**Kick-off: three-axis motion simulator turntable**

Integrators who build calibration stations for gyros and inertial navigation units need a rate and position table that they can drop into one customer's laboratory, wire to that customer's test rack and hand over. We expect to build 20 a year.

**The test item**
- Up to 20 kg, on a 200 x 200 mm base, up to 150 mm high, with its mass centre near mid-height. Fixtures use M6 on a 25 mm grid.
- It is loaded by hand, with its mounting face level, between 0.75 and 1.05 m above the floor. Each axis must be held meanwhile, and its drive must not start while it is held.
- 36 circuits of 2.5 A at up to 48 V run between item and rack while everything turns.

**Motion**
- Three crossing axes, all endless. Outer and middle 200°/s, inner 300°/s, all 200°/s².
- Angles true to 5 arc seconds and read to 0.5. Neighbouring axes square within 10 arc seconds.

**Site**
- Clean indoor air. The floor may be 4 mm out under the machine. One person must be able to level it within 10 arc seconds and then fix it with M12 floor anchors.
- Everything that moves stays inside a guard circle of 1.1 m diameter.
- At most 400 kg, for the floor and the hoist. Before it is anchored it must not tip when someone leans on it with 300 N.
- The controller is a separate project in its own case. It takes 220 V, 50 Hz and 2 kW, and gives us a 310 V DC bus for drives and 24 V for sensing.

**Cost**
Works cost of 60,000 euros each, without the controller.

**Means**
We have our own machining, grinding, sheet metal, welding and paint shops. Within reach are foundries for iron, steel and light alloys, a forge, extruders, plastics and rubber moulders, heat treaters, platers, board houses and the usual motion-component suppliers.

# The design

**Three axes that cross and never stop turning**

I start with the item. It weighs 200 N, and torque on a level axis comes from how far its centre lies off the crossing. I set the payload plate back on stacks of 25 mm rails, and rails moved behind the plate bring its face 75, 50, 25 or 0 mm from the axes. The centre then lies within 12.5 mm for any item up to 175 mm high, so the worst unbalance is 200 N x 0.0125 m = 2.5 N m. Steps of 50 mm would double that, to 5 N m out of a small inner motor. The plate itself, which the frame balances at 75 mm, adds up to 1.5 N m when it is moved. The rails stand 232 mm apart inside, so a 200 mm base passes between them.

For the layout I weigh an overhung inner table against closed frames. Say a bearing gives 0.01 mm sideways. To tilt by no more than 5 arc seconds, the bearings must then be 413 mm apart. Behind an overhung table that makes a spindle which swings over 500 mm from the pitch axis, and a machine some 150 mm taller. Supports on both sides of the item stand 464 mm apart anyway, and give 4.4 arc seconds. The overhung table is out. So a roll frame turns inside a closed pitch frame, and that between the heads of a yaw fork.

Sizes follow from inside out. The roll frame is 381 mm square in a 416 mm opening. The pitch frame is 576 mm wide between fork arms 614 mm apart. Its roll housings end 339 mm from the pitch axis and sweep a radius of 350 mm, so the yoke lies 361 mm below the axis, which leaves 11 mm. With the yoke, neck and pedestal below, the axes cross 935 mm above the floor, and the plate loads at 860 to 935 mm.

Cables that wind up are ruled out by endless turning. Each axis has a capsule slip ring in a hollow shaft, and the cables run inside the castings down to three sockets on the pedestal. Forty user circuits of 3 A at 60 V reach a socket on the roll frame.

**Torque without gears**

A geared drive is cheaper per newton metre, but one arc minute of backlash is twelve times the angle allowance. I choose frameless torque motors on the shafts. At 200°/s², or 3.5 rad/s², with estimated masses and generous radii of gyration:

- Yaw: 194 kg x (0.35 m)² x 3.5 = 83 N m. The 280 x 40 motor gives 60 rated, 150 peak.
- Pitch: 91 kg x (0.25 m)² x 3.5 + 4 = 24 N m. The 165 x 50 motor gives 20 rated, 50 peak.
- Roll: 47 kg x (0.15 m)² x 3.5 + 4 = 8 N m. The 115 x 50 motor gives 8.2 rated, 23 peak.

With one axis turning steadily, only friction and the 4 N m of unbalance remain. With all three turning, the roll frame's gyroscopic torque can load pitch with another 47 kg x (0.15 m)² x 3.5 x 5.2 = 19 N m, and 23 in all is more than its motor's rated 20. Absolute encoders sit on the same axes: 26 bits on yaw and pitch, and 23 on roll, which is 0.15 arc seconds a count.

The yaw shaft runs in a 71924 bearing above and a back-to-back pair of 71922 below, their middles 176 mm apart. There 0.01 mm of give would tilt the shaft by 12 arc seconds, so the preload has to leave less; that is to be tested. For 5 arc seconds it may leave 0.004 mm at most, so the preloads of pair and spring must be worked out anew for that, and with them the fit of the upper outer ring, whose H6 seat alone can leave 0.025 mm of play; more preload costs friction. The pair fixes the shaft; the upper outer ring slides on a 440 N wave spring. Pitch has a pair of 7014 at each side and roll a pair of 7010. Only the encoder side is fixed, by 2 mm spacers. The motor side floats, because a 10 K difference over the 670 mm between pitch pairs moves them 0.15 mm. Its outer rings slide as well: in a loosely pressed roll cartridge they can have 0.025 mm of play, or 11 arc seconds over 464 mm, so the floating pairs of pitch and roll need closer fits. The bearings sit in steel cartridges pressed into the aluminium, so that their seats expand with them. Narrow gaps serve as seals: the air is clean, and rubbing lips would add friction.

Magnets pull hard sideways, and the air gap is only 0.6 mm. The casting that holds the yaw stator therefore has a sleeve with 0.1 mm of radial play in the pedestal's tube. It is 13 mm in before the stator's iron reaches the magnets, and three jacking screws ease it home. On pitch and roll a plug in the rotor hub slides in the trunnion's bore and is 23 mm deep at that moment.

**Square to ten arc seconds, at a shop price**

A band of 0.03 mm between the fork's bearing bores, 653 mm apart, is already about 9 arc seconds, before the neck and shaft add theirs. Grinding every part tighter would eat the cost aim. Instead I adjust at two places. A 2 mm shim under the fork is lapped to a taper that squares pitch to yaw. The pitch trunnions have 0.06 mm of play in their registers, which over 570 mm allows 22 arc seconds; on the bench they are set square to the roll axis under an autocollimator, and their dowel holes are then reamed.

The cost aim also settles how the big pieces are made. A fork milled from solid needs a block of 800 x 248 x 598 mm, or 320 kg of aluminium, most of it for swarf. Dies cannot pay at 20 a year. So the fork, both frames and the pitch covers are sand cast in A356, the fork and frames with 8 mm general walls. Casting asks for 1° of draft, 3 mm of stock on machined faces, and core holes; ten of them take round covers and give access to the wiring. Pitch and roll share one joint design in two sizes, mostly turned pieces. Flat covers are laser cut.

**Standing on somebody else's floor**

A 300 N push at the top of the upright pitch frame, 1.29 m up, is 387 N m. The line between two feet lies about 180 mm from the centre, so I need 387 / (0.18 x 9.81) = 220 kg. Weight in the base is welcome, and the pedestal is cast in grey iron; above it the fork, the frames and the covers are aluminium, to stay under 400 kg.

Three feet settle on any floor. A plain M20 x 1.5 jacking screw would tilt the table by 565 arc seconds a turn, so 10 arc seconds is a 6° nudge. I put a 5° wedge between screw and pedestal: one turn lifts 0.13 mm, or 49 arc seconds, and 10 is a fifth of a turn. The wedge's 55 mm of travel gives 4.8 mm of height. Six of the flange's seven 14 mm holes are clear of the feet and take the anchors.

For loading, each axis has a hand-pushed 14 mm bolt with a ball detent. Its hole is 15 mm, enough for holding and no use for measuring. A sensor sees the bolt only when it is fully drawn, and only then is that drive enabled. Catches alone would let a bolt go home beside them: the drive would stay off but the axis would be free, and an item set down on it could swing the frame onto a hand. So each axis carries a full ring with holes only at the locking angles, which stops the bolt 14 mm short anywhere else. On yaw, catch and ring are one 30 mm aluminium plate of 6 kg round the neck. On the pitch and roll frames, flat rings of 4 mm steel and 3 mm aluminium lie over the catches. They are centred on their axes and so balanced about them; the roll frame's adds 0.14 N m about the pitch axis, and clears the alignment mirror by 2 mm.

**Building and servicing it**

The yaw shaft goes in from above; rotor, stator casting, locknut and encoder follow from below; then neck, lock ring, shim and fork. The roll frame is held in the pitch frame while its trunnions come in from outside: their 88 mm flanges pass the 96 mm cartridge bores. Pitch works alike, 120 through 130 mm, with the whole unit hoisted between the heads. Steel weights and pads balance both frames. The yaw slip ring lifts out upward once the payload plate is off.

**Against the memo**

- Item of 20 kg, 200 x 200 x 150 mm: met, with an M6 grid on 25 mm. Loading height 860 to 935 mm: met.
- Axes held: met with the bolts home, where the rings let them go only at the locking angles. The item's 200 N on the plate's edge, 132 mm out, put 250 N on the roll bolt at 104 mm, or 1.6 N/mm² in shear. A bolt that a ring has stopped stands 14 mm out and holds nothing, so the loading instructions must call for the handle at the front end of its slot. Drives blocked: met if the controller takes each drive's enable from its sensor.
- Circuits: 40 of 3 A at 60 V, met by rating; heating with all of them loaded is to be tested.
- Endless turning: met. Speeds and acceleration: torque suffices on estimated inertias for one axis at a time; to be tested. For all three together it isn't shown: pitch's load cycle must be worked out before release, and may ask for a larger motor.
- Reading to 0.5 arc seconds: met, 0.15 at worst. Angle to 5 and squareness to 10: missed until the yaw preloads and the fits of the sliding outer rings are worked out, and then to be tested; both squareness settings are adjustable. At 0.01 mm of bearing give, yaw misses both; with 0.025 mm of play in its floating pair, so does roll. The encoders are specified by bits alone; their own error must be fixed in the order, and leave room within the 5.
- Floor 4 mm out: met in height, 4.8 mm; the feet do not swivel, so where the floor slopes they bear on an edge, which stays open until they get swivelling pads. Levelling to 10 arc seconds: a fifth of a turn; to be tested, also after the anchors are tightened. M12 anchors: met, six free holes of 14 mm.
- Guard circle: met, 976 mm over the pitch covers.
- Mass: about 342 kg estimated, to be weighed; a tenth more would still pass.
- Tipping: met by calculation, 604 N m against 387.
- Supply: all three motors at peak torque and full speed give 0.82 kW of mechanical power out of 2 kW; losses to be tested with the controller.
- Cost: not costed; parts and hours must be added up against the 60,000 euros before release. The castings, the shared joint and the two adjustments serve it.

Some weak spots stay open. There are no brakes: after a power failure the controller shorts the windings, and a loaded frame creeps to rest. The buyer has yet to say whether the guard can stay locked until then; if not, the axes need brakes. The yaw encoder can be changed only with the table hoisted. A steel stand bolted to the flange must carry it before anyone reaches underneath, and has to be wide enough for the same 300 N lean. The power rings of yaw and pitch and all 44 roll rings are in use, so there are no spares there; whether the four user circuits beyond his 36 are reserve enough is also his to answer.

Not yet in the model below:

- Yaw preloads and the fits of all outer rings that slide: no table is released without them.
- Swivelling pads under the feet: needed before a table goes onto a sloping floor.
- Service stand: may follow, but must be there before the first yaw encoder is changed.

design.py (build123d, millimetres) builds the pieces and their assembly, and ends with product, the parts list, where each made piece names the folder of its shop programs. Its other words: bodies: what moves as one, the first standing still; joins: how the copies of a body hold; joints: a tree, each at 0 in the pose drawn; after: joints that move first; holds_by: the pair that keeps a setting, or hand, or load; stops: copies that meet at the end of a range; followers: pushed along until they touch; cables: drawn only; order: each copy with the way it comes from, and how far; show: about six seconds of the product at work; yearly: how many are made in a year; spec: the ratings, loads, sizes and flows of such a product; drives: what moves each axis; tools: tool points with their payload; tolerances: datums, sizes and fits that matter, by piece. Part 1 of 4:

FILE: design.py
"""Three-axis motion simulator turntable: a pedestal, a yaw fork, a pitch frame and a roll frame, all directly driven."""

import math
from functools import cache
from types import SimpleNamespace as Sizes
from typing import NamedTuple

from build123d import *


# ---------------------------------------------------------------- shop standards
THREAD_PITCH = {3: 0.5, 4: 0.7, 5: 0.8, 6: 1, 8: 1.25, 10: 1.5, 12: 1.75}
TAP_DRILL = {3: 2.5, 4: 3.3, 5: 4.2, 6: 5, 8: 6.8, 10: 8.5, 12: 10.2}
CLEARANCE = {3: 3.4, 4: 4.5, 5: 5.5, 6: 6.6, 8: 9, 10: 11}
COUNTERBORE = {6: 11, 8: 15}
CAP_HEAD = {3: (5.5, 2.5), 4: (7, 3), 5: (8.5, 4), 6: (10, 5), 8: (13, 6), 10: (16, 8)}  # ISO 4762: head, key
SUNK_HEAD = {3: (6.72, 2), 4: (8.96, 2.5)}  # ISO 10642: head, key
FIT, EASY_FIT = 0.04, 0.14  # a spigot is so much under its register: ground, and as turned or milled
GRIP = 0.02  # a ground spigot that places an axis is so much over its register, and is drawn home by its screws
EDGE = 0.5  # lead-in on turned edges and on the mouths of registers
DRAFT = 1  # degrees, on the castings
STOCK = 3  # on cast faces that are machined
CORE_R = 3  # in the castings' inside corners
SHEET = 3  # covers and panels
LEAN = math.tan(math.radians(DRAFT))
UP, DOWN = (Align.CENTER, Align.CENTER, Align.MIN), (Align.CENTER, Align.CENTER, Align.MAX)


class Holes(NamedTuple):
    """Like holes, drilled from one face. kind: tap (blind), tap through, clear, counterbore, countersink, ream or plain. fine: a fine thread's pitch."""
    kind: str
    size: float
    face: Plane
    spots: list
    depth: float
    head: float = 0
    fine: float = 0


def circle_of(diameter, count, start=0):
    turns = [math.radians(start + 360 * k / count) for k in range(count)]
    return [(diameter / 2 * math.cos(t), diameter / 2 * math.sin(t)) for t in turns]


def at_angles(diameter, angles):
    return [circle_of(diameter, 1, a)[0] for a in angles]


def grid_of(xs, ys):
    return [(x, y) for y in ys for x in xs]


def both(v):
    return (-v, v)


def top(z):
    return Plane.XY.offset(z)


def under(z):
    return Plane((0, 0, z), x_dir=(1, 0, 0), z_dir=(0, 0, -1))


def from_below(spots):
    return [(x, -y) for x, y in spots]


def on(face, z=0, x=0, y=0):
    return Plane(face.from_local_coords((x, y, z)), x_dir=face.x_dir, z_dir=face.z_dir)


# ---------------------------------------------------------------- axes and pose
AXIS_HEIGHT = 935  # where the three axes cross
BASE_TURN, PITCH_POSE, ROLL_POSE = 53, 22, -17
PAYLOAD_KG = 20

# ---------------------------------------------------------------- pedestal (z from the floor, +x toward the socket panel)
FLANGE_D, FLANGE_BOTTOM, FLANGE_TOP, FLANGE_CIRCLE = 780, 68, 98, 710
FACETS, PEDESTAL_FLATS, PEDESTAL_TOP = 12, 640, 405  # across flats at the flange
CROWN_D, CROWN_SLOPE = 604, 35  # the conical edge round the top
PEDESTAL_WALL, PEDESTAL_DECK, PEDESTAL_FILLET = 8, 12, 4
DECK_BOSS_D, DECK_BOSS_BOTTOM, DECK_REGISTER = 236, 372, 3
MOTOR_TUBE_D, MOTOR_TUBE_BORE, MOTOR_TUBE_END = 316, 290, 247
TUBE_BOSS_D, RIB, RIB_BOTTOM = 30, 9, 330
TUBE_REGISTER_D, TUBE_REGISTER = 298, 56
THIRDS = (0, 120, 240)  # panels and feet
EYE_ANGLES, ANCHOR_ANGLES = (30, 90, 210, 270), (0, 15, 135, 150, 180, 255, 330)
ANCHOR_D = 14  # for M12 floor anchors, which the user sets after levelling
PANEL_W, PANEL_H, PANEL_R, PANEL_MID = 122, 204, 6, 243
PANEL_SCREWS = grid_of(both(52), (-91, 0, 91))
WINDOW_W, WINDOW_H, WINDOW_R = 84, 164, 11
SEAM = 0.5  # round a cover that lies in a recess
SOCKET_HEIGHTS = (-55, 0, 55)  # motor power, feedback, user circuits
SOCKET_D, SOCKET_FLANGE, SOCKET_PITCH, SOCKET_BACK = 29, 36.5, 29.4, 14  # MIL-DTL-26482 shell 20
EARTH_STUD = (-30, -28)  # on the socket panel
EARTH_ANGLE, EARTH_RADIUS, EARTH_HEIGHT, EARTH_BOSS_D = 330, 299, 104, 18  # the pedestal's own earth screw
BOTTOM_D, BOTTOM_RECESS = 654, 3.5
BOTTOM_SCREWS = circle_of(636, 6, 30)
LOCK_ANGLE, LOCK_RADIUS = 180, 200  # the yaw lock's nose

# ---------------------------------------------------------------- wedge feet (+x outward)
FOOT_RADIUS, FOOT_W, FOOT_IN, FOOT_OUT = 365, 76, -95, 90
FOOT_SLOPE, FOOT_BED, FOOT_LIP, FOOT_CHANNEL = 5, 24, 6, 62  # the bed's height at x = 0
FOOT_RELIEF, FOOT_FLOOR = 44, 18
POST_IN, POST_TOP, POST_CROWN, POST_SHOULDER, POST_SLOT = 66, 72, 40, 30, 16.5
WEDGE_IN, WEDGE_OUT, WEDGE_W = -62, 42, 61.5
JACK_D, JACK_PITCH, JACK_HEIGHT, JACK_TIP = 20, 1.5, 48, -16  # the levelling screw
JACK_NECK, JACK_COLLAR, JACK_COLLAR_T, JACK_HEX, JACK_HEAD = 16, 30, 6, 22, 16
JACK_NUT, JACK_ROOM_D = 30, 22  # the wedge's thread, and the hole behind it

# ---------------------------------------------------------------- yaw spindle (z from the floor)
UPPER_BEARING, UPPER_AT = (120, 165, 22), 382  # 71924
LOWER_BEARING, LOWER_AT = (110, 150, 20), 197  # 71922, back to back
UPPER_END, LOWER_END = UPPER_AT + UPPER_BEARING[2], LOWER_AT + 2 * LOWER_BEARING[2]
NECK_D, NECK_BOTTOM, NECK_TOP, NECK_SPIGOT_D, NECK_SPIGOT = 234, 407, 459, 130, 8
SHIM_D, SHIM = 220, 2  # under the fork; lapped to a taper that sets the pitch axis square to the yaw axis
NECK_FLAT, NECK_FLAT_BOTTOM = 114, 428
SHAFT_TOP, SHAFT_COLLAR_D, SHAFT_HUB_D, SHAFT_BORE, SHAFT_END = 433, 148, 114, 72, 134
KEY, KEY_AT, KEY_SHAFT, KEY_HUB = (10, 8, 50), 300, 5, 3.3  # DIN 6885 A
UPPER_LIP_D = 144
WAVE = Sizes(d=164, bore=146, t=0.8, waves=6, high=4, free=7.4, newtons=440)  # preloads the upper bearing, whose outer ring slides in its seat
LABYRINTH_D, LABYRINTH_FLANGE_D, LABYRINTH_FACE, LABYRINTH_TOP, LABYRINTH_GAP, LABYRINTH_BORE = 186, 220, 416, 427, 1, 153
YAW_SEAT_D, YAW_SEAT_BOTTOM, YAW_SEAT_BORE, YAW_SEAT_FACED_D = 352, 233, 138, 220
SLEEVE_TOP, SLEEVE_LAND, SLEEVE_PLAY = MOTOR_TUBE_END + TUBE_REGISTER - 1, 12, 0.2  # the sleeve guides the stator over the magnets; only its last 12 are tight
YAW_STATOR_AT, YAW_STATOR_H, YAW_LEAD_R = 250, 66, 122
YAW_ROTOR_AT, YAW_HUB_D, YAW_HUB_NOSE_D, YAW_HUB_FLANGE_D, YAW_HUB_FLANGE = 261, 132, 124, 202, 10
LOWER_SEAT_D, LOWER_LIP, YAW_GLAND_D, YAW_GLAND_AT = 180, 8, 182, LOWER_END + 6
YAW_GLAND_GAP = 1.5  # under its flange, so that the gland clamps even the narrowest matched pair
PRESSURE_RING_H = 10
YAW = Sizes(
    nut=(110, 2, 145, 132, 21),  # driven by a castellated tube: thread, pitch, outside, face, width
    motor=Sizes(d=280, stack=40, gap_d=212, bore=176, slots=36, poles=42),
    stub_d=100, stub=30, encoder_d=148, encoder_flange_d=180, encoder_hub_d=112, encoder_circle=166, encoder_screw=5, encoder_socket=(130, 290),
    bore=SHAFT_BORE, end_circle=86, end_screw=5, encoder_clamp_d=112,
    ring_l=351, ring_circle=90, head_d=70, head_end=22, plugs=("User", "Signal", "Power"), plug_turn=0, tab_angle=180, post_r=66)
YAW_RING_FLANGE_D, YAW_RING_FLANGE, YAW_RING_LAND = 100, 8, 34  # the slip ring hangs from the floor of the fork's well
UPPER_SCREWS, NECK_SCREWS, FORK_SCREWS = circle_of(203, 8, 22.5), circle_of(104, 8, 22.5), circle_of(154, 12, 15)
FORK_DOWEL = at_angles(154, [90])
TUBE_CIRCLE = 328
TUBE_SCREWS, TUBE_JACKS, STATOR_SCREWS = circle_of(TUBE_CIRCLE, 6, 30), circle_of(TUBE_CIRCLE, 3, 60), circle_of(268, 8, 22.5)
ROTOR_SCREWS, YAW_GLAND_SCREWS = circle_of(188, 8, 22.5), circle_of(166, 8, 22.5)

# ---------------------------------------------------------------- encoder board, under the lower bearing seat and behind a side panel
BOARD, BOARD_R, BOARD_HOLE_D, BOARD_SCREWS = (88, 58, 1.6), 3, 4.3, grid_of(both(38), both(23))
BOARD_ANGLE, BOARD_RADIUS, PLUG_PITCH = THIRDS[1], 142, 2.5
BOARD_PLUGS = {"J1": (-12, 20, 16), "J2": (-17, -20, 7), "J3": (4, -20, 11)}  # x, y of pin 1, and pins; to the socket, the yaw encoder, the slip ring


# ---------------------------------------------------------------- pitch and roll joints
def joint(**given):
    """A trunnion joint. z runs outward along its axis from the face of the frame that it carries."""
    j = Sizes(**given)
    j.spacer = 2
    j.lip = j.gap + 1
    j.pair = j.lip + 7
    j.pair_end = j.pair + 2 * j.bearing[2]
    j.mouth = j.pair_end + 6
    j.step = j.mouth - j.cartridge_flange
    j.cartridge_bore = j.bearing[1] + j.cartridge_ease  # the bore closes as the cartridge is pressed in, and the floating pair must still slide
    j.shoulder = j.pair_end + j.nut[4] + 2
    j.end = j.shoulder + j.stub
    j.seat_top = j.face + j.seat_flange
    j.stack_end = j.stack_at + j.motor.stack
    j.trunnion_screws = circle_of(j.flange_circle, 8, 22.5)
    j.dowel = circle_of(j.flange_circle, j.dowels, 90)
    j.cartridge_screws = circle_of(j.cartridge_circle, 6, 30)
    j.gland_screws = circle_of(j.gland_circle, 6)
    j.seat_screws = circle_of(j.seat_circle, *j.seat_pattern)
    j.clamp_screws = circle_of(j.clamp_circle, 4, 45)
    j.stator_screws = circle_of((j.motor.d + j.jacket_d) / 2, 6, 30)
    return j


# The pitch trunnions have play in their registers: on the bench they are set square to the finished roll axis under an autocollimator, and their dowel holes
# are then reamed. They come off again for hoisting, and the dowels bring them back to their place in the fork.
PITCH = joint(
    reach=285, gap=22, face=115, bearing=(70, 110, 20), nut=(70, 2, 92, 85, 15),  # 7014
    spigot_d=70, spigot_over=-0.06, dowels=2, spigot=8, flange_d=120, flange=12, flange_circle=100, flange_screw=8, collar_d=80,
    stub_d=60, stub=28, bore=40, end_circle=50, end_screw=5,
    cartridge_d=130, cartridge_ease=0.02, cartridge_flange_d=168, cartridge_flange=14, cartridge_circle=150, cartridge_screw=6,
    gland_d=134, gland_bore=98, gland_circle=122, gland_screw=5,
    seat_d=180, seat_flange_d=232, seat_flange=14, seat_circle=206, seat_screw=6, seat_pattern=(6, 0), jacket_d=189, stator_screw=4, stator_pin=14,
    motor=Sizes(d=165, stack=50, gap_d=122, bore=98, head=8, rim=3, slots=24, poles=28, socket=304), stack_at=98,
    hub_bore=70, clamp_circle=84, clamp_screw=4,
    encoder_d=120, encoder_flange_d=146, encoder_hub_d=72, encoder_circle=134, encoder_screw=4, encoder_socket=(104, 14), encoder_clamp_d=88,
    ring_l=140, ring_circle=80, head_d=70, head_end=34, plugs=("User", "Signal", "Power"), plug_turn=180, tab_angle=124, post_r=50)
ROLL = joint(
    reach=188, gap=20, face=96, bearing=(50, 80, 16), nut=(50, 1.5, 70, 61, 14),  # 7010
    spigot_d=46, spigot_over=GRIP, dowels=1, spigot=6, flange_d=88, flange=10, flange_circle=73, flange_screw=6, collar_d=58,
    stub_d=45, stub=22, bore=26, end_circle=35.5, end_screw=4,
    cartridge_d=96, cartridge_ease=0.015, cartridge_flange_d=126, cartridge_flange=10, cartridge_circle=113, cartridge_screw=5,
    gland_d=100, gland_bore=72, gland_circle=89, gland_screw=4,
    seat_d=128, seat_flange_d=147, seat_flange=8, seat_circle=138, seat_screw=4, seat_pattern=(4, 45), jacket_d=127, stator_screw=3, stator_pin=8,
    motor=Sizes(d=115, stack=50, gap_d=87, bore=72, head=6.5, rim=2.8, slots=24, poles=28, socket=180), stack_at=84,
    hub_bore=48, clamp_circle=60, clamp_screw=4,
    encoder_d=92, encoder_flange_d=114, encoder_hub_d=54, encoder_circle=104, encoder_screw=4, encoder_socket=(90, 290), encoder_clamp_d=74,
    ring_l=92, ring_circle=66, head_d=56, head_end=22, plugs=("User",), plug_turn=0, tab_angle=180, post_r=42)
AIR_GAP, MAGNET_OVERHANG, GLAND_PLATE, HUB_WEB, CLAMP_T = 0.6, 2, 5, 8, 4
PILOT_L, PILOT_PLAY, PILOT_GRIP = 75, 0.08, 0.04  # a rotor's pilot is 23 deep in its trunnion before the magnets reach the stator
CARTRIDGE_BAND = 0.01  # a cartridge's bore and outside are ground within so much
STATOR_PIN_D, STATOR_KEYWAY = 3, 2
NUT_FLAP, NUT_SLIT, NUT_SCREW = 4, 1, 4  # two set screws spread a locknut's slits, which locks it on its thread
ENCODER_FLANGE, ENCODER_PLUG, HUB_PROUD, CLAMP_WEB, CLAMP_RIM = 6, 8, 3, 5.5, 11
CLAMP_GAP = 0.3  # a gland or cap stands so far off its seat, and bears on the ring that it clamps
RING_FLANGE, RING_NECK, RING_GROOVE, MOTOR_SOCKET = 4, 20, (4, 8.5), (14, 9)
# the slip rings' plugs: hood, nose, and place beside the axis. User and Signal are D-sub shells 3 and 2, Power is two rows of six at 4.2
PLUGS = {"User": Sizes(hood=(54, 16), nose=(39, 8.4), y=0), "Signal": Sizes(hood=(40, 16), nose=(25, 8.4), y=18),
         "Power": Sizes(hood=(32, 14), nose=(27, 10), y=-19)}
PLUG_H, PLUG_NOSE, PLUG_EXIT, PLUG_GRIP = 25, 5, 17, 0.06
TAB_T, TAB_W, TAB_BAR, TAB_TONGUE, TAB_POSTS, TAB_POST_L, STANDOFF = 1.5, 24, 10, 8, both(7), 20, 35
DOWEL = (6, 16)

# ---------------------------------------------------------------- fork (z from the pitch axis)
ARM_OUT, ARM_IN, ARM_HALF = PITCH.reach + PITCH.face, PITCH.reach + PITCH.gap, 93
YOKE_FLAT, YOKE_HALF, YOKE_TAPER_END = 130, 120, 300
YOKE_BOTTOM, YOKE_TOP = NECK_TOP + SHIM - AXIS_HEIGHT, -361
ELBOW_OUT, ELBOW_OUT_R, ELBOW_IN, ELBOW_IN_R = -368, 80, -293, 50
HEAD, HEAD_CROWN, HEAD_SHOULDER, HEAD_HIP = 124, 72, 67, -97  # half sizes and the heights where the chamfers begin
FORK_WALL, HUB_D, HEAD_BOSS_D, ARM_ROOM_TOP = 8, 216, 224, -90
WELL_D, WELL_FLOOR, WELL_MOUTH_D, WELL_LEDGE = 176, YOKE_BOTTOM + 30, 200, YOKE_TOP - 22
WELL_HOLE_D, WELL_WINDOW_W, WELL_WINDOW_H = 76, 60, 40
LID_SCREWS = circle_of(188, 4, 45)
FORK_PORT = (340, -317)
HEAD_WAYS, HEAD_WAY_D = grid_of(both(72), [-106]), 24
FORK_EARTH = (0, -57)  # on the well's floor
COVER_L, COVER_WALL, COVER_RIB, COVER_EDGE = 73, 6, 30, 3
PORT_D, PORT_HOLE_D, PORT_SCREWS = 56, 34, circle_of(46, 4)  # the round covers over the core holes

# ---------------------------------------------------------------- pitch frame (y along the roll axis)
FRAME_X, FRAME_Y, FRAME_R, FRAME_HALF = 288, 293, 100, 52
FRAME_INNER, FRAME_INNER_R = ROLL.reach + ROLL.gap, 40
BOSS_HALF, BOSS_CROWN, BOSS_FOOT = 82, 50, 80
HOUSING_X, HOUSING_Z, HOUSING_CROWN, HOUSING_SHOULDER, HOUSING_END = 104, 86, 52, 56, 335
END_PLATE = 4
END_SCREWS = grid_of(both(32), both(80.5)) + grid_of(both(98), both(31))
FRAME_PORT = 160
FRAME_WALL, TRUNNION_PAD, TRUNNION_PAD_HALF = 8, 24, 64
POCKET_WALL, POCKET_R, POCKET_WAY_D = 11, 11, 19
MOTOR_WAY, USER_WAY, ENCODER_WAY = (-83, 0), (83, 0), (83, -26)  # cable holes in the floors of the roll housings
FRAME_EARTH = (-72, 45)  # on the floor of the roll motor's housing
WEIGHT_T, WEIGHT_R, WEIGHTS, WEIGHT_POST_L = 10, 5, 3, 15
WEIGHT_ARCH, WEIGHT_SCREWS = [(24, 40), (54, 8), (91, 8), (91, 48), (48, 73)], grid_of(both(82), [22]) + grid_of(both(66), [50])

# ---------------------------------------------------------------- roll frame (x through its opening)
ROLL_OUT, ROLL_OUT_R, ROLL_IN, ROLL_IN_R, ROLL_HALF = 190.5, 70, 134, 24, 45
ROLL_PORT = 93
ROLL_WALL, ROLL_SIDE_WALL, ROLL_PAD, ROLL_PAD_HALF = 8, 11, 20, 48
ROLL_BAR = 162  # the middle of a bar
WIRING_COVER, WIRING_WINDOW, WIRING_SCREWS = (40, 174, 6), (14, 150, 6), grid_of(both(14), both(58))
ROLL_EARTH_Y = -156  # the earth screw's boss, behind the lower round cover
LEDGE_IN, LEDGE_OUT, LEDGE_L, LEDGE_T, LEDGE_R = 116, 136, 200, 12, 8  # two ledges, whose faces lie in the plane of the roll axis
PAD, PAD_R, PAD_AT, PAD_SCREWS = (260, 56, 28), 8, 161, (-90, 0, 90)
PAD_TAPS = both(45)  # M6, for the test item's cable clamps and fixtures
PAD_CORE_HOLE, PAD_CORE_HOLE_D = 45, 22
# The plate is set back on two stacks of rails, and faces the axes' crossing. Rails that are moved behind it bring its face from 75 to 50, 25 or 0 off the axis,
# so that the centre of any item up to 175 high lies within half a rail of the crossing
RAIL, RAIL_R, RAIL_AT, RAILS, RAIL_SCREWS, RAIL_DOWEL = (180, 16, 25), 4, 124, 3, (-70, 0, 70), 35
PLATE, PLATE_R, PLATE_GRID, PLATE_ROWS, PLATE_AT = (224, 264, 14), 10, 25, 9, RAILS * RAIL[2]
PLATE_SCREWS = grid_of(RAIL_SCREWS, both(RAIL_AT))
PLATE_DOWELS, PAYLOAD_DOWELS = [(RAIL_DOWEL, RAIL_AT), (-RAIL_DOWEL, -RAIL_AT)], [(-75, 0), (75, 0)]
MIRROR, MIRROR_CELL, MIRROR_SINK, MIRROR_SCREWS = (25, 6), (48, 12), 5, circle_of(38, 3)
MIRROR_RING, MIRROR_GAP, MIRROR_AT, TRIM_D, TRIM_AT = (27, 3), 2.4, 90, 56, -25
DSUB_AT, DSUB_CUT = (-158, 92), (42.3, 13)
DSUB_FLANGE, DSUB_SHELL, DSUB_PITCH, DSUB_BACK = (53, 12.5), (41.3, 10.7), 47.04, 13  # D-sub shell 3, IEC 60807-3

# ---------------------------------------------------------------- stow locks (x back from the nose, z up from the seat)
LOCK_L, LOCK_W, LOCK_FOOT, LOCK_BARREL, LOCK_TOP, LOCK_R, LOCK_AXIS = 60, 60, 6, 30, 38, 12, 20
LOCK_SCREWS, LOCK_SEAT = grid_of((26, 52), both(23)), 2
BOLT_D, BOLT_TRAVEL, BOLT_NOSE, BOLT_KNOB_D, BOLT_KNOB = 14, 18, 1, 20, 10
HANDLE_AT, HANDLE_D, HANDLE_L, HANDLE_BALL, HANDLE_THREAD = 38, 6, 34, 11, 7
DETENT_AT, DETENT_DEPTH, DETENT_FLANK, DETENT_BALL = 50, 0.95, 32, 3  # holds over three times the bolt's weight
RISER, RISER_R = (66, 76, 18), 4
CATCH_R, CATCH_HOLE_D = 3, 15  # the bolt has 0.5 of play all round
YAW_CATCH_END, YAW_CATCH_TOP, YAW_CATCH_SCREWS = LOCK_RADIUS - 5, 459, grid_of(both(14), [451])
CATCH, CATCH_SCREWS = (32, 76, 73), grid_of([0], both(24))  # on the pitch frame and on the roll frame
# Flat rings on both frames let the bolts home only in a catch or a bush: half their width, their holes and the holes' angles, and their seats' width and setback
LOCK_RING_HALF, LOCK_RING_HOLE_D, LOCK_RING_ANGLES, LOCK_RING_SEAT = 11, 16, (180, 270), (37, 5.5)
PITCH_RING_T, ROLL_RING_T = 4, 3
INDEX_L, INDEX_W, INDEX_DEPTH = 12, 1, 0.4  # the lines on a lock and on its catch meet when the bolt faces its hole
SENSOR, SENSOR_AT = Sizes(d=5, pitch=0.5, length=20, gap=0.5), (HANDLE_AT, -11)  # under the handle of a bolt that is fully drawn
SENSOR_ROOM_D, LEAD_WAY_D, PITCH_LEAD_WAY, ROLL_LEAD_WAY = 10, 8, (-106, SENSOR_AT[1]), (-SENSOR_AT[1], -70)
PITCH_LOCK_NOSE, ROLL_LOCK_NOSE = 294, 196
BUSH_D, BUSH_L, BUSH_RIM, BUSH_GRIP = 20, 16, 1.5, 0.05
YAW_LOCK_HEIGHT = PEDESTAL_TOP + RISER[2] + LOCK_AXIS
PITCH_LOCK_R, ROLL_LOCK_R = HEAD - LOCK_SEAT + LOCK_AXIS, HOUSING_Z - LOCK_SEAT + LOCK_AXIS
PITCH_CATCH_X, ROLL_CATCH_Y = CATCH[0] / 2 - PITCH.reach, ROLL.reach - CATCH[0] / 2
PITCH_RING_SCREWS, ROLL_RING_SCREWS = at_angles(2 * PITCH_LOCK_R, (165, 195, -15, 15)), at_angles(2 * ROLL_LOCK_R, (75, 105, 255, 285))

# ---------------------------------------------------------------- faces that other pieces mount on
PANEL_APOTHEM = PEDESTAL_FLATS / 2 - (PANEL_MID - FLANGE_TOP) * LEAN
PANEL_FACES = [Plane(Rot(0, 0, a) * Pos(PANEL_APOTHEM, 0, PANEL_MID) * Rot(0, -DRAFT, 0) * Plane.YZ.location) for a in THIRDS]
EARTH_FACE = Plane(Rot(0, 0, EARTH_ANGLE) * Pos(EARTH_RADIUS, 0, EARTH_HEIGHT) * Rot(180, 0, 0))
RISER_FACE = Plane(Rot(0, 0, LOCK_ANGLE) * Pos(LOCK_RADIUS, 0, PEDESTAL_TOP))
NECK_FLAT_FACE = Plane((-NECK_FLAT, 0, 0), x_dir=(0, -1, 0), z_dir=(-1, 0, 0))
PITCH_ENDS = [Plane((s * PITCH.reach, 0, 0), x_dir=(0, s, 0), z_dir=(s, 0, 0)) for s in (-1, 1)]  # motor, encoder
ROLL_ENDS = [Plane((0, s * ROLL.reach, 0), x_dir=(-s, 0, 0), z_dir=(0, s, 0)) for s in (1, -1)]  # motor, encoder
FORK_PORTS = [Plane((x, s * ARM_HALF, FORK_PORT[1]), x_dir=(1, 0, 0), z_dir=(0, s, 0)) for s in (-1, 1) for x in both(FORK_PORT[0])]
FRAME_PORTS = [Plane((x, s * (FRAME_Y - 0.5), 0), x_dir=(1, 0, 0), z_dir=(0, s, 0)) for s in (-1, 1) for x in both(FRAME_PORT)]
ROLL_PORTS = [Plane((0, 0.5 - ROLL_OUT, z), x_dir=(1, 0, 0), z_dir=(0, -1, 0)) for z in both(ROLL_PORT)]
PITCH_LOCK_FACE = Plane((-PITCH_LOCK_NOSE, HEAD - LOCK_SEAT, 0), x_dir=(-1, 0, 0), z_dir=(0, 1, 0))
ROLL_LOCK_FACE = Plane((0, ROLL_LOCK_NOSE, LOCK_SEAT - HOUSING_Z), x_dir=(0, 1, 0), z_dir=(0, 0, -1))
PITCH_CATCH_FACE = Plane((PITCH_CATCH_X, 0, LOCK_SEAT - BOSS_HALF), x_dir=(1, 0, 0), z_dir=(0, 0, -1))
ROLL_SIDES = [Plane((s * ROLL_HALF, 0, 0), x_dir=(0, s, 0), z_dir=(s, 0, 0)) for s in (-1, 1)]
LEDGE_FACE = Plane.YZ
DSUB_FACE = on(ROLL_SIDES[1], 0, *DSUB_AT)
MIRROR_FACE, TRIM_FACE = on(ROLL_SIDES[1], 0, ROLL_BAR, MIRROR_AT), on(ROLL_SIDES[0], 0, -ROLL_BAR, TRIM_AT)
ROLL_CATCH_FACE, WIRING_FACE = on(ROLL_SIDES[1], x=ROLL_CATCH_Y), on(ROLL_SIDES[0], x=ROLL_BAR)
ROLL_EARTH_FACE = Plane((0, ROLL_EARTH_Y, -ROLL_PORT), x_dir=(1, 0, 0), z_dir=(0, -1, 0))
BOARD_FACE = Plane(Rot(0, 0, BOARD_ANGLE) * Pos(BOARD_RADIUS, 0, YAW_SEAT_BOTTOM) * Rot(0, 0, 90) * Rot(180, 0, 0))
BUSH_FACE = Plane((0, ROLL.reach - BUSH_RIM, -ROLL_LOCK_R), x_dir=(1, 0, 0), z_dir=(0, 1, 0))
FRAME_BUSH_FACE = Plane((BUSH_RIM - PITCH.reach, PITCH_LOCK_R, 0), x_dir=(0, -1, 0), z_dir=(-1, 0, 0))


# ================================================================ sketches and features that pieces share
def rounded(points, radii):
    """A polygon with its corners rounded."""
    with BuildSketch() as sketch:
        Polygon(*points, align=None)
        for point, radius in zip(points, radii):
            if radius:
                fillet(sketch.vertices().sort_by_distance((*point, 0))[0], radius)
    return sketch.sketch


def mirrored(half):
    """The outline whose right half is given from the bottom up."""
    return [*half, *[(-x, y) for x, y in reversed(half) if x]]


def stepped(start, outside, inside=None, edge=EDGE):
    """Half section (r, z) of a turned piece. outside, inside: (diameter, z where it ends), from z = start up. Outer corners are chamfered."""
    def side(steps):
        begins = [start, *(z for _, z in steps[:-1])]
        return [(d / 2, z) for (d, end), begin in zip(steps, begins) for z in (begin, end)]
    corners = side(outside) + side(inside or [(0, outside[-1][1])])[::-1]
    points = []
    for a, b, c in zip(corners[-1:] + corners[:-1], corners, corners[1:] + corners[:1]):
        before, after = Vector(*a) - Vector(*b), Vector(*c) - Vector(*b)
        if b[0] and after.cross(before).Z > 0 and min(before.length, after.length) > 1.5 * edge:
            points += [(b[0] + v.X / v.length * edge, b[1] + v.Y / v.length * edge) for v in (before, after)]
        else:
            points.append(b)
    return points


def section(points):
    with BuildSketch(Plane.XZ) as sketch:
        Polygon(*points, align=None)
    return sketch.sketch


def drill(groups):
    """Cuts groups of holes into the part that is being built."""
    cuts = []
    for h in groups:
        with BuildPart() as hole:
            Cylinder((CLEARANCE[h.size] if h.kind in ("clear", "counterbore", "countersink") else h.size) / 2, h.depth, align=DOWN)
            if h.kind == "tap":
                Cylinder(TAP_DRILL[h.size] / 2, h.depth + 3 * THREAD_PITCH[h.size], align=DOWN)
            if h.kind == "counterbore":
                Cylinder(COUNTERBORE[h.size] / 2, h.head, align=DOWN)
            if h.kind == "countersink":
                Cone(0, SUNK_HEAD[h.size][0] / 2, SUNK_HEAD[h.size][0] / 2, align=DOWN)
        cuts += [h.face.location * Pos(*spot) * hole.part for spot in h.spots]
    if cuts:
        add(cuts, mode=Mode.SUBTRACT)


class Bore(NamedTuple):
    """A round recess that is milled into a face; over: how far the cut reaches above that face; lead: chamfer at its mouth;
    ground: finished in line with its fellow, on its floor too if it has no depth."""
    face: Plane
    d: float
    depth: float
    over: float = 0
    lead: float = 0
    ground: bool = False


def bore(recesses):
    cuts = []
    for b in recesses:
        with BuildPart() as recess:
            with Locations(top(b.over)):
                Cylinder(b.d / 2, b.depth + b.over, align=DOWN)
            if b.lead:
                Cone(b.d / 2, b.d / 2 + b.lead, b.lead, align=DOWN)
        cuts.append(b.face.location * recess.part)
    add(cuts, mode=Mode.SUBTRACT)


def port_seats(faces):
    return [Bore(f, PORT_D + SEAM, SHEET, 1) for f in faces]


def port_holes(faces, wall):
    return [Holes("tap through", 3, on(f, -SHEET), PORT_SCREWS, wall - SHEET + 1) for f in faces]


def port_prints(faces, length=30):
    """The core's prints, which leave the holes under the round covers."""
    return [Solid.make_cylinder(PORT_HOLE_D / 2, length + 20, on(f, -20)) for f in faces]


def ridges(core):
    """The sharp outer edges of a core, which would leave sharp inside corners in the casting."""
    sides = {}
    for face in core.faces():
        for edge in face.edges():
            sides.setdefault(edge, []).append(face.normal_at(edge @ 0.5))
    return [edge for edge, (a, *b) in sides.items() if b and a.get_angle(b[0]) > 50 and not core.is_inside(edge @ 0.5 + (a - b[0]).normalized() / 5)]


def lock_seat(face):
    with BuildSketch(face) as sketch:
        with Locations((LOCK_L / 2, 0)):
            RectangleRounded(LOCK_L + 8, LOCK_W + 8, 9)
    return sketch.sketch


# ================================================================ pedestal and feet
def crown(radius, height):
    """What lies inside the conical edge that reaches that radius at that height."""
    run = 1 / math.tan(math.radians(CROWN_SLOPE))
    low, high = height - 60, height + 10
    return [(0, 0), (radius + 60 * run, 0), (radius + 60 * run, low), (radius - 10 * run, high), (0, high)]


@cache
def pedestal_body():
    with BuildPart() as body:
        with BuildSketch(top(FLANGE_TOP)):
            RegularPolygon(PEDESTAL_FLATS / 2, FACETS, major_radius=False, rotation=180 / FACETS)
        extrude(amount=PEDESTAL_TOP + STOCK - FLANGE_TOP, taper=DRAFT)
        revolve(section(crown(CROWN_D / 2, PEDESTAL_TOP)), Axis.Z, mode=Mode.INTERSECT)
        with BuildSketch(top(FLANGE_BOTTOM - STOCK)):
            Circle(FLANGE_D / 2)
        extrude(amount=FLANGE_TOP - FLANGE_BOTTOM + STOCK, taper=DRAFT)
        level = body.edges().filter_by_position(Axis.Z, FLANGE_TOP - 0.1, FLANGE_TOP + 0.1).filter_by(Plane.XY)
        fillet(level.filter_by(GeomType.CIRCLE, reverse=True), PEDESTAL_FILLET)
        fillet(body.edges().filter_by(GeomType.CIRCLE).filter_by_position(Axis.Z, FLANGE_TOP - 0.1, FLANGE_TOP + 0.1), 2)
    return body.part


@cache
def pedestal_room():
    ceiling, floor = PEDESTAL_TOP - PEDESTAL_DECK, FLANGE_BOTTOM - STOCK - 1
    with BuildPart() as room:
        with BuildSketch(top(floor)):
            RegularPolygon(PEDESTAL_FLATS / 2 - PEDESTAL_WALL + (FLANGE_TOP - floor) * LEAN, FACETS, major_radius=False, rotation=180 / FACETS)
        extrude(amount=ceiling - floor, taper=DRAFT)
        revolve(section(crown(CROWN_D / 2 - PEDESTAL_FILLET, ceiling)), Axis.Z, mode=Mode.INTERSECT)
        with BuildSketch(top(MOTOR_TUBE_END - STOCK)):  # the tube that carries the motor, with its screw bosses
            Circle(MOTOR_TUBE_D / 2)
            with Locations(*TUBE_SCREWS, *TUBE_JACKS):
                Circle(TUBE_BOSS_D / 2)
            Circle(MOTOR_TUBE_BORE / 2, mode=Mode.SUBTRACT)
        extrude(amount=ceiling - MOTOR_TUBE_END + STOCK, mode=Mode.SUBTRACT)
        with BuildSketch(top(RIB_BOTTOM)):  # ribs from the bosses to the wall
            with PolarLocations(MOTOR_TUBE_D / 2, len(TUBE_SCREWS), 30):
                Rectangle(MOTOR_TUBE_D / 2, RIB, align=(Align.MIN, Align.CENTER))
        extrude(amount=ceiling - RIB_BOTTOM, mode=Mode.SUBTRACT)
        with Locations(top(DECK_BOSS_BOTTOM)):
            Cone(DECK_BOSS_D / 2, DECK_BOSS_D / 2 + 10, ceiling - DECK_BOSS_BOTTOM, align=UP, mode=Mode.SUBTRACT)
        with BuildSketch(EARTH_FACE.offset(STOCK)):  # the earth screw's boss
            with Locations((EARTH_BOSS_D / 2, 0)):
                SlotCenterToCenter(EARTH_BOSS_D, EARTH_BOSS_D)
        extrude(amount=-EARTH_BOSS_D - STOCK, mode=Mode.SUBTRACT)
        fillet([edge for edge in ridges(room.part) if edge.center().Z > FLANGE_TOP], CORE_R)
        with Locations(top(DECK_BOSS_BOTTOM)):
            Cylinder(UPPER_LIP_D / 2 - STOCK, PEDESTAL_TOP + STOCK + 1 - DECK_BOSS_BOTTOM, align=UP)
    return room.part


PEDESTAL_BORES = [Bore(top(PEDESTAL_TOP), LABYRINTH_D, DECK_REGISTER, lead=EDGE),
                  Bore(top(PEDESTAL_TOP - DECK_REGISTER), UPPER_BEARING[1], PEDESTAL_TOP - DECK_REGISTER - UPPER_AT + WAVE.high, lead=EDGE, ground=True),
                  Bore(top(UPPER_AT - WAVE.high), UPPER_LIP_D, UPPER_AT - WAVE.high - DECK_BOSS_BOTTOM + 1),
                  Bore(under(FLANGE_BOTTOM), BOTTOM_D + 2 * SEAM, BOTTOM_RECESS),
                  Bore(under(MOTOR_TUBE_END), TUBE_REGISTER_D, TUBE_REGISTER, lead=EDGE, ground=True), Bore(EARTH_FACE, EARTH_BOSS_D + 2, 0, over=STOCK + 1)]
PEDESTAL_HOLES = [Holes("tap", 6, top(PEDESTAL_TOP), UPPER_SCREWS, 16),
                  Holes("tap through", 4, RISER_FACE, LOCK_SCREWS, PEDESTAL_DECK + 1), Holes("plain", SENSOR_ROOM_D, RISER_FACE, [SENSOR_AT], PEDESTAL_DECK + 1),
                  Holes("tap through", 12, under(FLANGE_BOTTOM), from_below(at_angles(FLANGE_CIRCLE, EYE_ANGLES)), FLANGE_TOP - FLANGE_BOTTOM + 1),
                  Holes("plain", ANCHOR_D, under(FLANGE_BOTTOM), from_below(at_angles(FLANGE_CIRCLE, ANCHOR_ANGLES)), FLANGE_TOP - FLANGE_BOTTOM + 1),
                  Holes("tap", 4, under(FLANGE_BOTTOM + BOTTOM_RECESS), BOTTOM_SCREWS, 9),
                  Holes("tap", 10, under(MOTOR_TUBE_END), TUBE_SCREWS, 19), Holes("tap", 4, EARTH_FACE, [(0, 0)], 9),
                  *[Holes("tap through", 4, on(f, -SHEET), PANEL_SCREWS, PEDESTAL_WALL - SHEET + 1) for f in PANEL_FACES]]


def make_pedestal():
    with BuildPart() as pedestal:
        add(pedestal_body())
        add(pedestal_room(), mode=Mode.SUBTRACT)
        split(bisect_by=top(PEDESTAL_TOP), keep=Keep.BOTTOM)
        split(bisect_by=top(FLANGE_BOTTOM), keep=Keep.TOP)
        with Locations(top(MOTOR_TUBE_END)):
            Cylinder(YAW_SEAT_D / 2 + 10, STOCK + 1, align=DOWN, mode=Mode.SUBTRACT)
        with BuildSketch(*[on(f, 1) for f in PANEL_FACES]):
            RectangleRounded(PANEL_W + 2 * SEAM, PANEL_H + 2 * SEAM, PANEL_R + SEAM)
        extrude(amount=-SHEET - 1, mode=Mode.SUBTRACT)
        with BuildSketch(*PANEL_FACES):
            RectangleRounded(WINDOW_W, WINDOW_H, WINDOW_R)
        extrude(amount=-PEDESTAL_WALL - 1, mode=Mode.SUBTRACT)
        bore(PEDESTAL_BORES)
        drill(PEDESTAL_HOLES)
    return pedestal.part


PANEL_HOLES = [Holes("countersink", 4, top(SHEET), PANEL_SCREWS, SHEET)]
SOCKET_SPOTS = grid_of([0], SOCKET_HEIGHTS)
SOCKET_SCREWS = [(x, y + h) for h in SOCKET_HEIGHTS for x, y in grid_of(both(SOCKET_PITCH / 2), both(SOCKET_PITCH / 2))]
SOCKET_PANEL_HOLES = [*PANEL_HOLES, Holes("tap through", 3, top(SHEET), SOCKET_SCREWS, SHEET), Holes("clear", 4, top(SHEET), [EARTH_STUD], SHEET)]


def make_side_panel():
    with BuildPart() as panel:
        with BuildSketch():
            RectangleRounded(PANEL_W, PANEL_H, PANEL_R)
        extrude(amount=SHEET)
        drill(PANEL_HOLES)
    return panel.part


def make_socket_panel():
    with BuildPart() as panel:
        with BuildSketch():
            RectangleRounded(PANEL_W, PANEL_H, PANEL_R)
            with Locations(*SOCKET_SPOTS):
                Circle(SOCKET_D / 2 + SEAM, mode=Mode.SUBTRACT)
        extrude(amount=SHEET)
        drill(SOCKET_PANEL_HOLES)
    return panel.part


BOTTOM_COVER_HOLES = [Holes("countersink", 4, top(SHEET), BOTTOM_SCREWS, SHEET)]


def make_bottom_cover():
    with BuildPart() as cover:
        Cylinder(BOTTOM_D / 2, SHEET, align=UP)
        drill(BOTTOM_COVER_HOLES)
    return cover.part


FOOT_BED_FACE = Plane(Pos(0, 0, FOOT_BED) * Rot(0, FOOT_SLOPE, 0))
POST_OUTLINE = mirrored([(FOOT_W / 2, 0), (FOOT_W / 2, POST_SHOULDER), (POST_CROWN / 2, POST_TOP)])
POST_SLOT_BOTTOM = JACK_HEIGHT - 4  # centre of its round end: the screw rises and falls with the wedge


def make_foot_base():
    with BuildPart() as base:
        with BuildSketch(Plane.YZ.offset(POST_IN)):
            Polygon(*POST_OUTLINE, align=None)
            with Locations((0, POST_TOP)):
                SlotCenterToCenter(2 * (POST_TOP - POST_SLOT_BOTTOM), POST_SLOT, rotation=90, mode=Mode.SUBTRACT)
        extrude(amount=FOOT_OUT - POST_IN)
        with Locations((FOOT_RELIEF, 0, 0)):
            Box(POST_IN - FOOT_RELIEF, FOOT_W, FOOT_FLOOR, align=(Align.MIN, Align.CENTER, Align.MIN))
        with BuildPart():  # the sloping bed, with a lip on each side
            with Locations((FOOT_IN, 0, 0)):
                Box(FOOT_RELIEF - FOOT_IN, FOOT_W, POST_TOP, align=(Align.MIN, Align.CENTER, Align.MIN))
            split(bisect_by=FOOT_BED_FACE.offset(FOOT_LIP), keep=Keep.BOTTOM)
            with Locations(FOOT_BED_FACE):
                Box(3 * FOOT_OUT, FOOT_CHANNEL, 2 * FOOT_LIP, align=UP, mode=Mode.SUBTRACT)
    return base.part


WEDGE_BACK = Plane((WEDGE_IN, 0, 0), x_dir=(0, -1, 0), z_dir=(-1, 0, 0))
WEDGE_HOLES = [Holes("tap through", JACK_D, Plane.YZ.offset(WEDGE_OUT), [(0, JACK_HEIGHT)], JACK_NUT, fine=JACK_PITCH),
               Holes("plain", JACK_ROOM_D, WEDGE_BACK, [(0, JACK_HEIGHT)], WEDGE_OUT - WEDGE_IN - JACK_NUT)]


def make_foot_wedge():
    with BuildPart() as wedge:
        with Locations((WEDGE_IN, 0, 0)):
            Box(WEDGE_OUT - WEDGE_IN, WEDGE_W, FLANGE_BOTTOM, align=(Align.MIN, Align.CENTER, Align.MIN))
        split(bisect_by=FOOT_BED_FACE, keep=Keep.TOP)
        drill(WEDGE_HOLES)
        with Locations(on(WEDGE_BACK, -WEDGE_HOLES[1].depth, y=JACK_HEIGHT)):  # the drill's point
            Cone(0, JACK_ROOM_D / 2, JACK_ROOM_D / 2 * math.tan(math.radians(20)), align=DOWN, mode=Mode.SUBTRACT)
    return wedge.part


JACK_PLAY = 0.2
JACK_THREAD_END = POST_IN - JACK_COLLAR_T - 4
JACK_HEAD_AT = FOOT_OUT + JACK_PLAY + JACK_COLLAR_T
JACK_PROFILE = stepped(JACK_TIP, [(JACK_D, JACK_THREAD_END), (JACK_D - 2.4, POST_IN - JACK_COLLAR_T), (JACK_COLLAR, POST_IN), (JACK_NECK, FOOT_OUT + JACK_PLAY),
                                  (JACK_COLLAR, JACK_HEAD_AT + JACK_HEAD)], edge=1)


def make_levelling_screw():
    with BuildPart() as screw:
        revolve(section(JACK_PROFILE), Axis.Z)
        with BuildSketch(top(JACK_HEAD_AT)):
            Circle(JACK_COLLAR)
            RegularPolygon(JACK_HEX / 2, 6, major_radius=False, mode=Mode.SUBTRACT)
        extrude(amount=JACK_HEAD, mode=Mode.SUBTRACT)
    return screw.part


# ================================================================ yaw spindle
def turned(profile, holes=()):
    with BuildPart() as piece:
        revolve(section(profile), Axis.Z)
        drill(holes)
    return piece.part


YAW_NUT_AT = LOWER_AT - PRESSURE_RING_H
YAW_SHOULDER = SHAFT_END + YAW.stub
YAW_SHAFT_PROFILE = stepped(SHAFT_END, [(YAW.stub_d - FIT, YAW_SHOULDER), (YAW.nut[0], LOWER_AT - 3), (YAW.nut[0] - 3, LOWER_AT + 2),
                                        (LOWER_BEARING[0], LOWER_END + 2),
                                        (SHAFT_HUB_D + GRIP, UPPER_AT + 1), (UPPER_BEARING[0], UPPER_END), (YAW_HUB_D, UPPER_END + 3),
                                        (SHAFT_COLLAR_D - FIT, SHAFT_TOP)],
                            [(SHAFT_BORE, SHAFT_TOP)])
YAW_SHAFT_HOLES = [Holes("tap", 8, top(SHAFT_TOP), NECK_SCREWS, 16), Holes("tap", YAW.end_screw, under(SHAFT_END), circle_of(YAW.end_circle, 6), 10)]
KEYWAY_FACE = Plane((SHAFT_HUB_D / 2 - KEY_SHAFT, 0, KEY_AT), x_dir=(0, 0, 1), z_dir=(1, 0, 0))


def make_yaw_shaft():
    with BuildPart() as shaft:
        revolve(section(YAW_SHAFT_PROFILE), Axis.Z)
        with BuildSketch(KEYWAY_FACE):
            SlotOverall(KEY[2], KEY[0])
        extrude(amount=KEY[1], mode=Mode.SUBTRACT)
        drill(YAW_SHAFT_HOLES)
    return shaft.part


NECK_PROFILE = stepped(NECK_BOTTOM, [(NECK_D, NECK_TOP), (NECK_SPIGOT_D - EASY_FIT, NECK_TOP + NECK_SPIGOT)],
                       [(LABYRINTH_FLANGE_D + 2 * LABYRINTH_GAP, LABYRINTH_FACE + 8), (LABYRINTH_D + 2 * LABYRINTH_GAP, LABYRINTH_TOP + LABYRINTH_GAP),
                        (SHAFT_COLLAR_D, SHAFT_TOP), (SHAFT_BORE, NECK_TOP + NECK_SPIGOT)])
NECK_HOLES = [Holes("counterbore", 8, top(NECK_TOP + NECK_SPIGOT), NECK_SCREWS, NECK_TOP + NECK_SPIGOT - SHAFT_TOP, 12),
              Holes("tap", 10, top(NECK_TOP), FORK_SCREWS, 17), Holes("ream", DOWEL[0], top(NECK_TOP), FORK_DOWEL, DOWEL[1] / 2),
              Holes("tap", 6, NECK_FLAT_FACE, YAW_CATCH_SCREWS, 12)]


def make_yaw_neck():
    with BuildPart() as neck:
        revolve(section(NECK_PROFILE), Axis.Z)
        with Locations((-NECK_FLAT, 0, NECK_FLAT_BOTTOM)):  # the seat of the lock's catch
            Box(NECK_D, NECK_D, NECK_D, align=(Align.MAX, Align.CENTER, Align.MIN), mode=Mode.SUBTRACT)
        drill(NECK_HOLES)
    return neck.part


SHIM_HOLES = [(NECK_SPIGOT_D + 1, (0, 0)), (DOWEL[0] + 1, *FORK_DOWEL), *[(CLEARANCE[10], spot) for spot in FORK_SCREWS]]


def make_squaring_shim():
    with BuildPart() as shim:
        with BuildSketch():
            Circle(SHIM_D / 2)
            for d, spot in SHIM_HOLES:
                with Locations(spot):
                    Circle(d / 2, mode=Mode.SUBTRACT)
        extrude(amount=SHIM)
    return shim.part


LABYRINTH_PROFILE = stepped(PEDESTAL_TOP - DECK_REGISTER + EDGE,
                            [(LABYRINTH_D - EASY_FIT, PEDESTAL_TOP), (LABYRINTH_FLANGE_D, LABYRINTH_FACE), (LABYRINTH_D, LABYRINTH_TOP)],
                            [(UPPER_BEARING[1] + 1, UPPER_END + 2), (LABYRINTH_BORE, LABYRINTH_TOP)])
LABYRINTH_HOLES = [Holes("clear", 6, under(PEDESTAL_TOP), UPPER_SCREWS, LABYRINTH_FACE - PEDESTAL_TOP)]


def make_labyrinth_ring():
    return turned(LABYRINTH_PROFILE, LABYRINTH_HOLES)


YAW_ROTOR_END = YAW_ROTOR_AT + YAW.motor.stack + 2 * MAGNET_OVERHANG
YAW_HUB_PROFILE = stepped(LOWER_END, [(YAW_HUB_NOSE_D, LOWER_END + 6), (YAW_HUB_D, YAW_ROTOR_END - 8), (YAW.motor.bore - EASY_FIT, YAW_ROTOR_END),
                                      (YAW_HUB_FLANGE_D, YAW_ROTOR_END + YAW_HUB_FLANGE), (YAW_HUB_D, UPPER_AT)], [(SHAFT_HUB_D, UPPER_AT)])
YAW_HUB_HOLES = [Holes("clear", 6, under(YAW_ROTOR_END), ROTOR_SCREWS, YAW_HUB_FLANGE)]


def make_yaw_rotor_hub():  # shrunk on at 70 C
    """It spaces the bearings and sets the spindle's height: its ends are ground until it and its three bearings stack to their drawn length, within 0.02."""
    with BuildPart() as hub:
        revolve(section(YAW_HUB_PROFILE), Axis.Z)
        with Locations(top(LOWER_END)):
            Box(SHAFT_HUB_D / 2 + KEY_HUB, KEY[0], UPPER_AT - LOWER_END, align=(Align.MIN, Align.CENTER, Align.MIN), mode=Mode.SUBTRACT)
        drill(YAW_HUB_HOLES)
    return hub.part


LOWER_SEAT_END = SHAFT_END + ENCODER_FLANGE
LOWER_SEAT_BORES = [Bore(top(SLEEVE_TOP), YAW.motor.d + EASY_FIT, SLEEVE_TOP - YAW_STATOR_AT, lead=EDGE),
                    Bore(top(YAW_STATOR_AT), YAW_GLAND_D + 2, YAW_STATOR_AT - YAW_GLAND_AT),
                    Bore(top(YAW_GLAND_AT), LOWER_BEARING[1], YAW_GLAND_AT - LOWER_AT, lead=EDGE, ground=True),
                    Bore(under(LOWER_SEAT_END), YAW.encoder_d + 0.1, LOWER_AT - LOWER_LIP - LOWER_SEAT_END, lead=EDGE),
                    Bore(under(LOWER_AT - LOWER_LIP), YAW_SEAT_BORE, LOWER_LIP + 1)]
LOWER_SEAT_HOLES = [Holes("clear", 10, under(YAW_SEAT_BOTTOM), TUBE_SCREWS, MOTOR_TUBE_END - YAW_SEAT_BOTTOM),
                    Holes("tap through", 10, under(YAW_SEAT_BOTTOM), TUBE_JACKS, MOTOR_TUBE_END + STOCK - YAW_SEAT_BOTTOM),  # jacking screws ease the stator on and off
                    Holes("clear", 6, under(YAW_SEAT_BOTTOM), STATOR_SCREWS, YAW_STATOR_AT - YAW_SEAT_BOTTOM),
                    Holes("plain", 16, under(YAW_SEAT_BOTTOM), [(YAW_LEAD_R, 0)], YAW_STATOR_AT - YAW_SEAT_BOTTOM),
                    Holes("tap", 4, BOARD_FACE, BOARD_SCREWS, 9), Holes("tap", 6, top(YAW_GLAND_AT), YAW_GLAND_SCREWS, 13),
                    Holes("tap", YAW.encoder_screw, under(LOWER_SEAT_END), circle_of(YAW.encoder_circle, 4, 45), 10)]

@cache
def lower_seat_body():
    low, web, flange, high = LOWER_SEAT_END - STOCK, YAW_SEAT_BOTTOM - STOCK, MOTOR_TUBE_END + STOCK, SLEEVE_TOP + STOCK
    cup, rim, sleeve = LOWER_SEAT_D / 2, YAW_SEAT_D / 2 + STOCK, TUBE_REGISTER_D / 2 + STOCK
    corners = [(0, low), (cup, low), (cup + (web - low) * LEAN, web), (rim, web), (rim - (flange - web) * LEAN, flange),
               (sleeve + (high - flange) * LEAN, flange), (sleeve, high), (0, high)]
    with BuildPart() as body:
        revolve(Plane.XZ * rounded(corners, [0, 0, 2 * CORE_R, 0, 0, CORE_R, 0, 0]), Axis.Z)
    return body.part


def make_lower_bearing_seat():  # one iron casting holds the bearing pair, the stator and the encoder
    machined = [(YAW_SEAT_FACED_D, YAW_SEAT_BOTTOM), (YAW_SEAT_D + STOCK, MOTOR_TUBE_END), (TUBE_REGISTER_D + GRIP, MOTOR_TUBE_END + SLEEVE_LAND),
                (TUBE_REGISTER_D - SLEEVE_PLAY, SLEEVE_TOP)]
    with BuildPart() as seat:
        add(lower_seat_body())
        revolve(section(stepped(LOWER_SEAT_END, machined)), Axis.Z, mode=Mode.INTERSECT)
        Cylinder(YAW_SEAT_D / 2, PEDESTAL_TOP, align=UP, mode=Mode.INTERSECT)
        bore(LOWER_SEAT_BORES)
        drill(LOWER_SEAT_HOLES)
    return seat.part


YAW_GLAND_TOP = YAW_GLAND_AT + YAW_GLAND_GAP + GLAND_PLATE
YAW_GLAND_PROFILE = stepped(LOWER_END, [(LOWER_BEARING[1] - 0.1, YAW_GLAND_TOP - GLAND_PLATE), (YAW_GLAND_D, YAW_GLAND_TOP)], [(YAW_SEAT_BORE, YAW_GLAND_TOP)])
YAW_GLAND_HOLES = [Holes("clear", 6, top(YAW_GLAND_TOP), YAW_GLAND_SCREWS, GLAND_PLATE)]


def make_yaw_gland():
    return turned(YAW_GLAND_PROFILE, YAW_GLAND_HOLES)


PRESSURE_RING_PROFILE = stepped(0, [(YAW_HUB_NOSE_D, PRESSURE_RING_H)], [(LOWER_BEARING[0] + 0.1, PRESSURE_RING_H)])


def make_pressure_ring():
    return turned(PRESSURE_RING_PROFILE)


def make_encoder_board():  # makes the encoders' 5 V close to them, and sorts their lines
    with BuildPart() as board:
        with BuildSketch():
            RectangleRounded(BOARD[0], BOARD[1], BOARD_R)
            with Locations(*BOARD_SCREWS):
                Circle(BOARD_HOLE_D / 2, mode=Mode.SUBTRACT)
        extrude(amount=BOARD[2])
    return board.part


# ================================================================ fork and its covers
def yoke_outside(wall=0):
    """Corners and radii of the fork's outer edge, seen from the front; with a wall, of the room inside."""
    slope = math.atan2(ELBOW_OUT - YOKE_BOTTOM, ARM_OUT - YOKE_FLAT)
    stock, lift = 0 if wall else STOCK + 1, wall / math.cos(slope)
    half = [(YOKE_FLAT - stock / math.tan(slope), YOKE_BOTTOM - stock + lift), (ARM_OUT - wall, ELBOW_OUT + lift - wall * math.tan(slope)),
            (ARM_OUT - wall, ARM_ROOM_TOP if wall else -HEAD + 1)]
    return mirrored(half), [0, ELBOW_OUT_R - wall, 0, 0, ELBOW_OUT_R - wall, 0]


def yoke_inside(wall=0):
    slope = math.atan2(ELBOW_IN - YOKE_TOP, ARM_IN - YOKE_FLAT)
    half = [(YOKE_FLAT + wall * math.tan(slope / 2), YOKE_TOP - wall), (ARM_IN + wall, ELBOW_IN - wall / math.cos(slope) + wall * math.tan(slope)),
            (ARM_IN + wall, 2 * HEAD)]
    return mirrored(half), [0, ELBOW_IN_R + wall, 0, 0, ELBOW_IN_R + wall, 0]


def yoke_plan(wall=0):
    half = [(YOKE_FLAT, YOKE_HALF - wall), (YOKE_TAPER_END, ARM_HALF - wall), (ARM_OUT + 10, ARM_HALF - wall)]
    return mirrored([(x, -y) for x, y in half] + half[::-1])


def head_outline(over=0):
    return mirrored([(ARM_HALF, -HEAD), (HEAD, HEAD_HIP), (HEAD, HEAD_SHOULDER),
                     (HEAD_CROWN - over * (HEAD - HEAD_CROWN) / (HEAD - HEAD_SHOULDER), HEAD + over)])


def cast_head_outline():
    """With stock on the crown, and draft on crown and chin."""
    corners = head_outline(STOCK)
    return [*corners[:4], (0, HEAD + STOCK + HEAD_CROWN * LEAN), *corners[4:], (0, -HEAD - ARM_HALF * LEAN)]


def drafted(sketch, plane, reach, taper=DRAFT):
    """A body that is drawn both ways from the parting."""
    with BuildPart() as body:
        for way in (1, -1):
            extrude(plane * sketch, amount=reach, dir=plane.z_dir * way, taper=taper)
    return body.part


@cache
def fork_body():
    with BuildPart() as body:
        add(drafted(rounded(*yoke_outside()), Plane.XZ, HEAD))
        with BuildSketch():
            Polygon(*yoke_plan(), align=None)
        extrude(amount=AXIS_HEIGHT, both=True, mode=Mode.INTERSECT)
        with BuildSketch(*[on(end, PITCH.gap - 1) for end in PITCH_ENDS]):
            Polygon(*cast_head_outline(), align=None)
        extrude(amount=PITCH.face - PITCH.gap + 1 + STOCK)
        add(drafted(rounded(*yoke_inside()), Plane.XZ, HEAD + 1, -DRAFT), mode=Mode.SUBTRACT)
    return body.part


@cache
def fork_room():
    with BuildPart() as room:
        add(drafted(rounded(*yoke_outside(FORK_WALL)), Plane.XZ, HEAD))
        with BuildSketch():
            Polygon(*yoke_plan(FORK_WALL), align=None)
            Circle(HUB_D / 2, mode=Mode.SUBTRACT)
            Rectangle(HUB_D * 0.7, 2 * HEAD, mode=Mode.SUBTRACT)
        extrude(amount=AXIS_HEIGHT, both=True, mode=Mode.INTERSECT)
        add(drafted(rounded(*yoke_inside(FORK_WALL)), Plane.XZ, HEAD + 1, -DRAFT), mode=Mode.SUBTRACT)
        Cylinder(HEAD_BOSS_D / 2, 3 * ARM_OUT, rotation=(0, 90, 0), mode=Mode.SUBTRACT)
        fillet(ridges(room.part), CORE_R)
        with Locations(top(WELL_FLOOR + STOCK)):
            Cylinder(WELL_D / 2 - STOCK, YOKE_TOP - WELL_FLOOR, align=UP)
        with BuildSketch(Plane.YZ):  # the cables' way from the well into the arms
            with Locations((0, WELL_FLOOR + 7 + WELL_WINDOW_H / 2)):
                RectangleRounded(WELL_WINDOW_W, WELL_WINDOW_H, 10)
        extrude(amount=HUB_D / 2 + 5, both=True)
        with Locations(top(YOKE_BOTTOM - STOCK - 2)):
            Cylinder(WELL_HOLE_D / 2, YOKE_TOP - YOKE_BOTTOM, align=UP)
        add(port_prints(FORK_PORTS))
    return room.part


def housing_bores(j, end):
    return [Bore(on(end, j.face), j.seat_d, j.face - j.step, lead=EDGE), Bore(on(end, j.step), j.cartridge_d, j.step - j.gap + 1, lead=EDGE, ground=True)]


def housing_holes(j, end):
    return [Holes("tap", j.seat_screw, on(end, j.face), j.seat_screws, 2.5 * j.seat_screw),
            Holes("tap", j.cartridge_screw, on(end, j.step), j.cartridge_screws, 2.5 * j.cartridge_screw)]
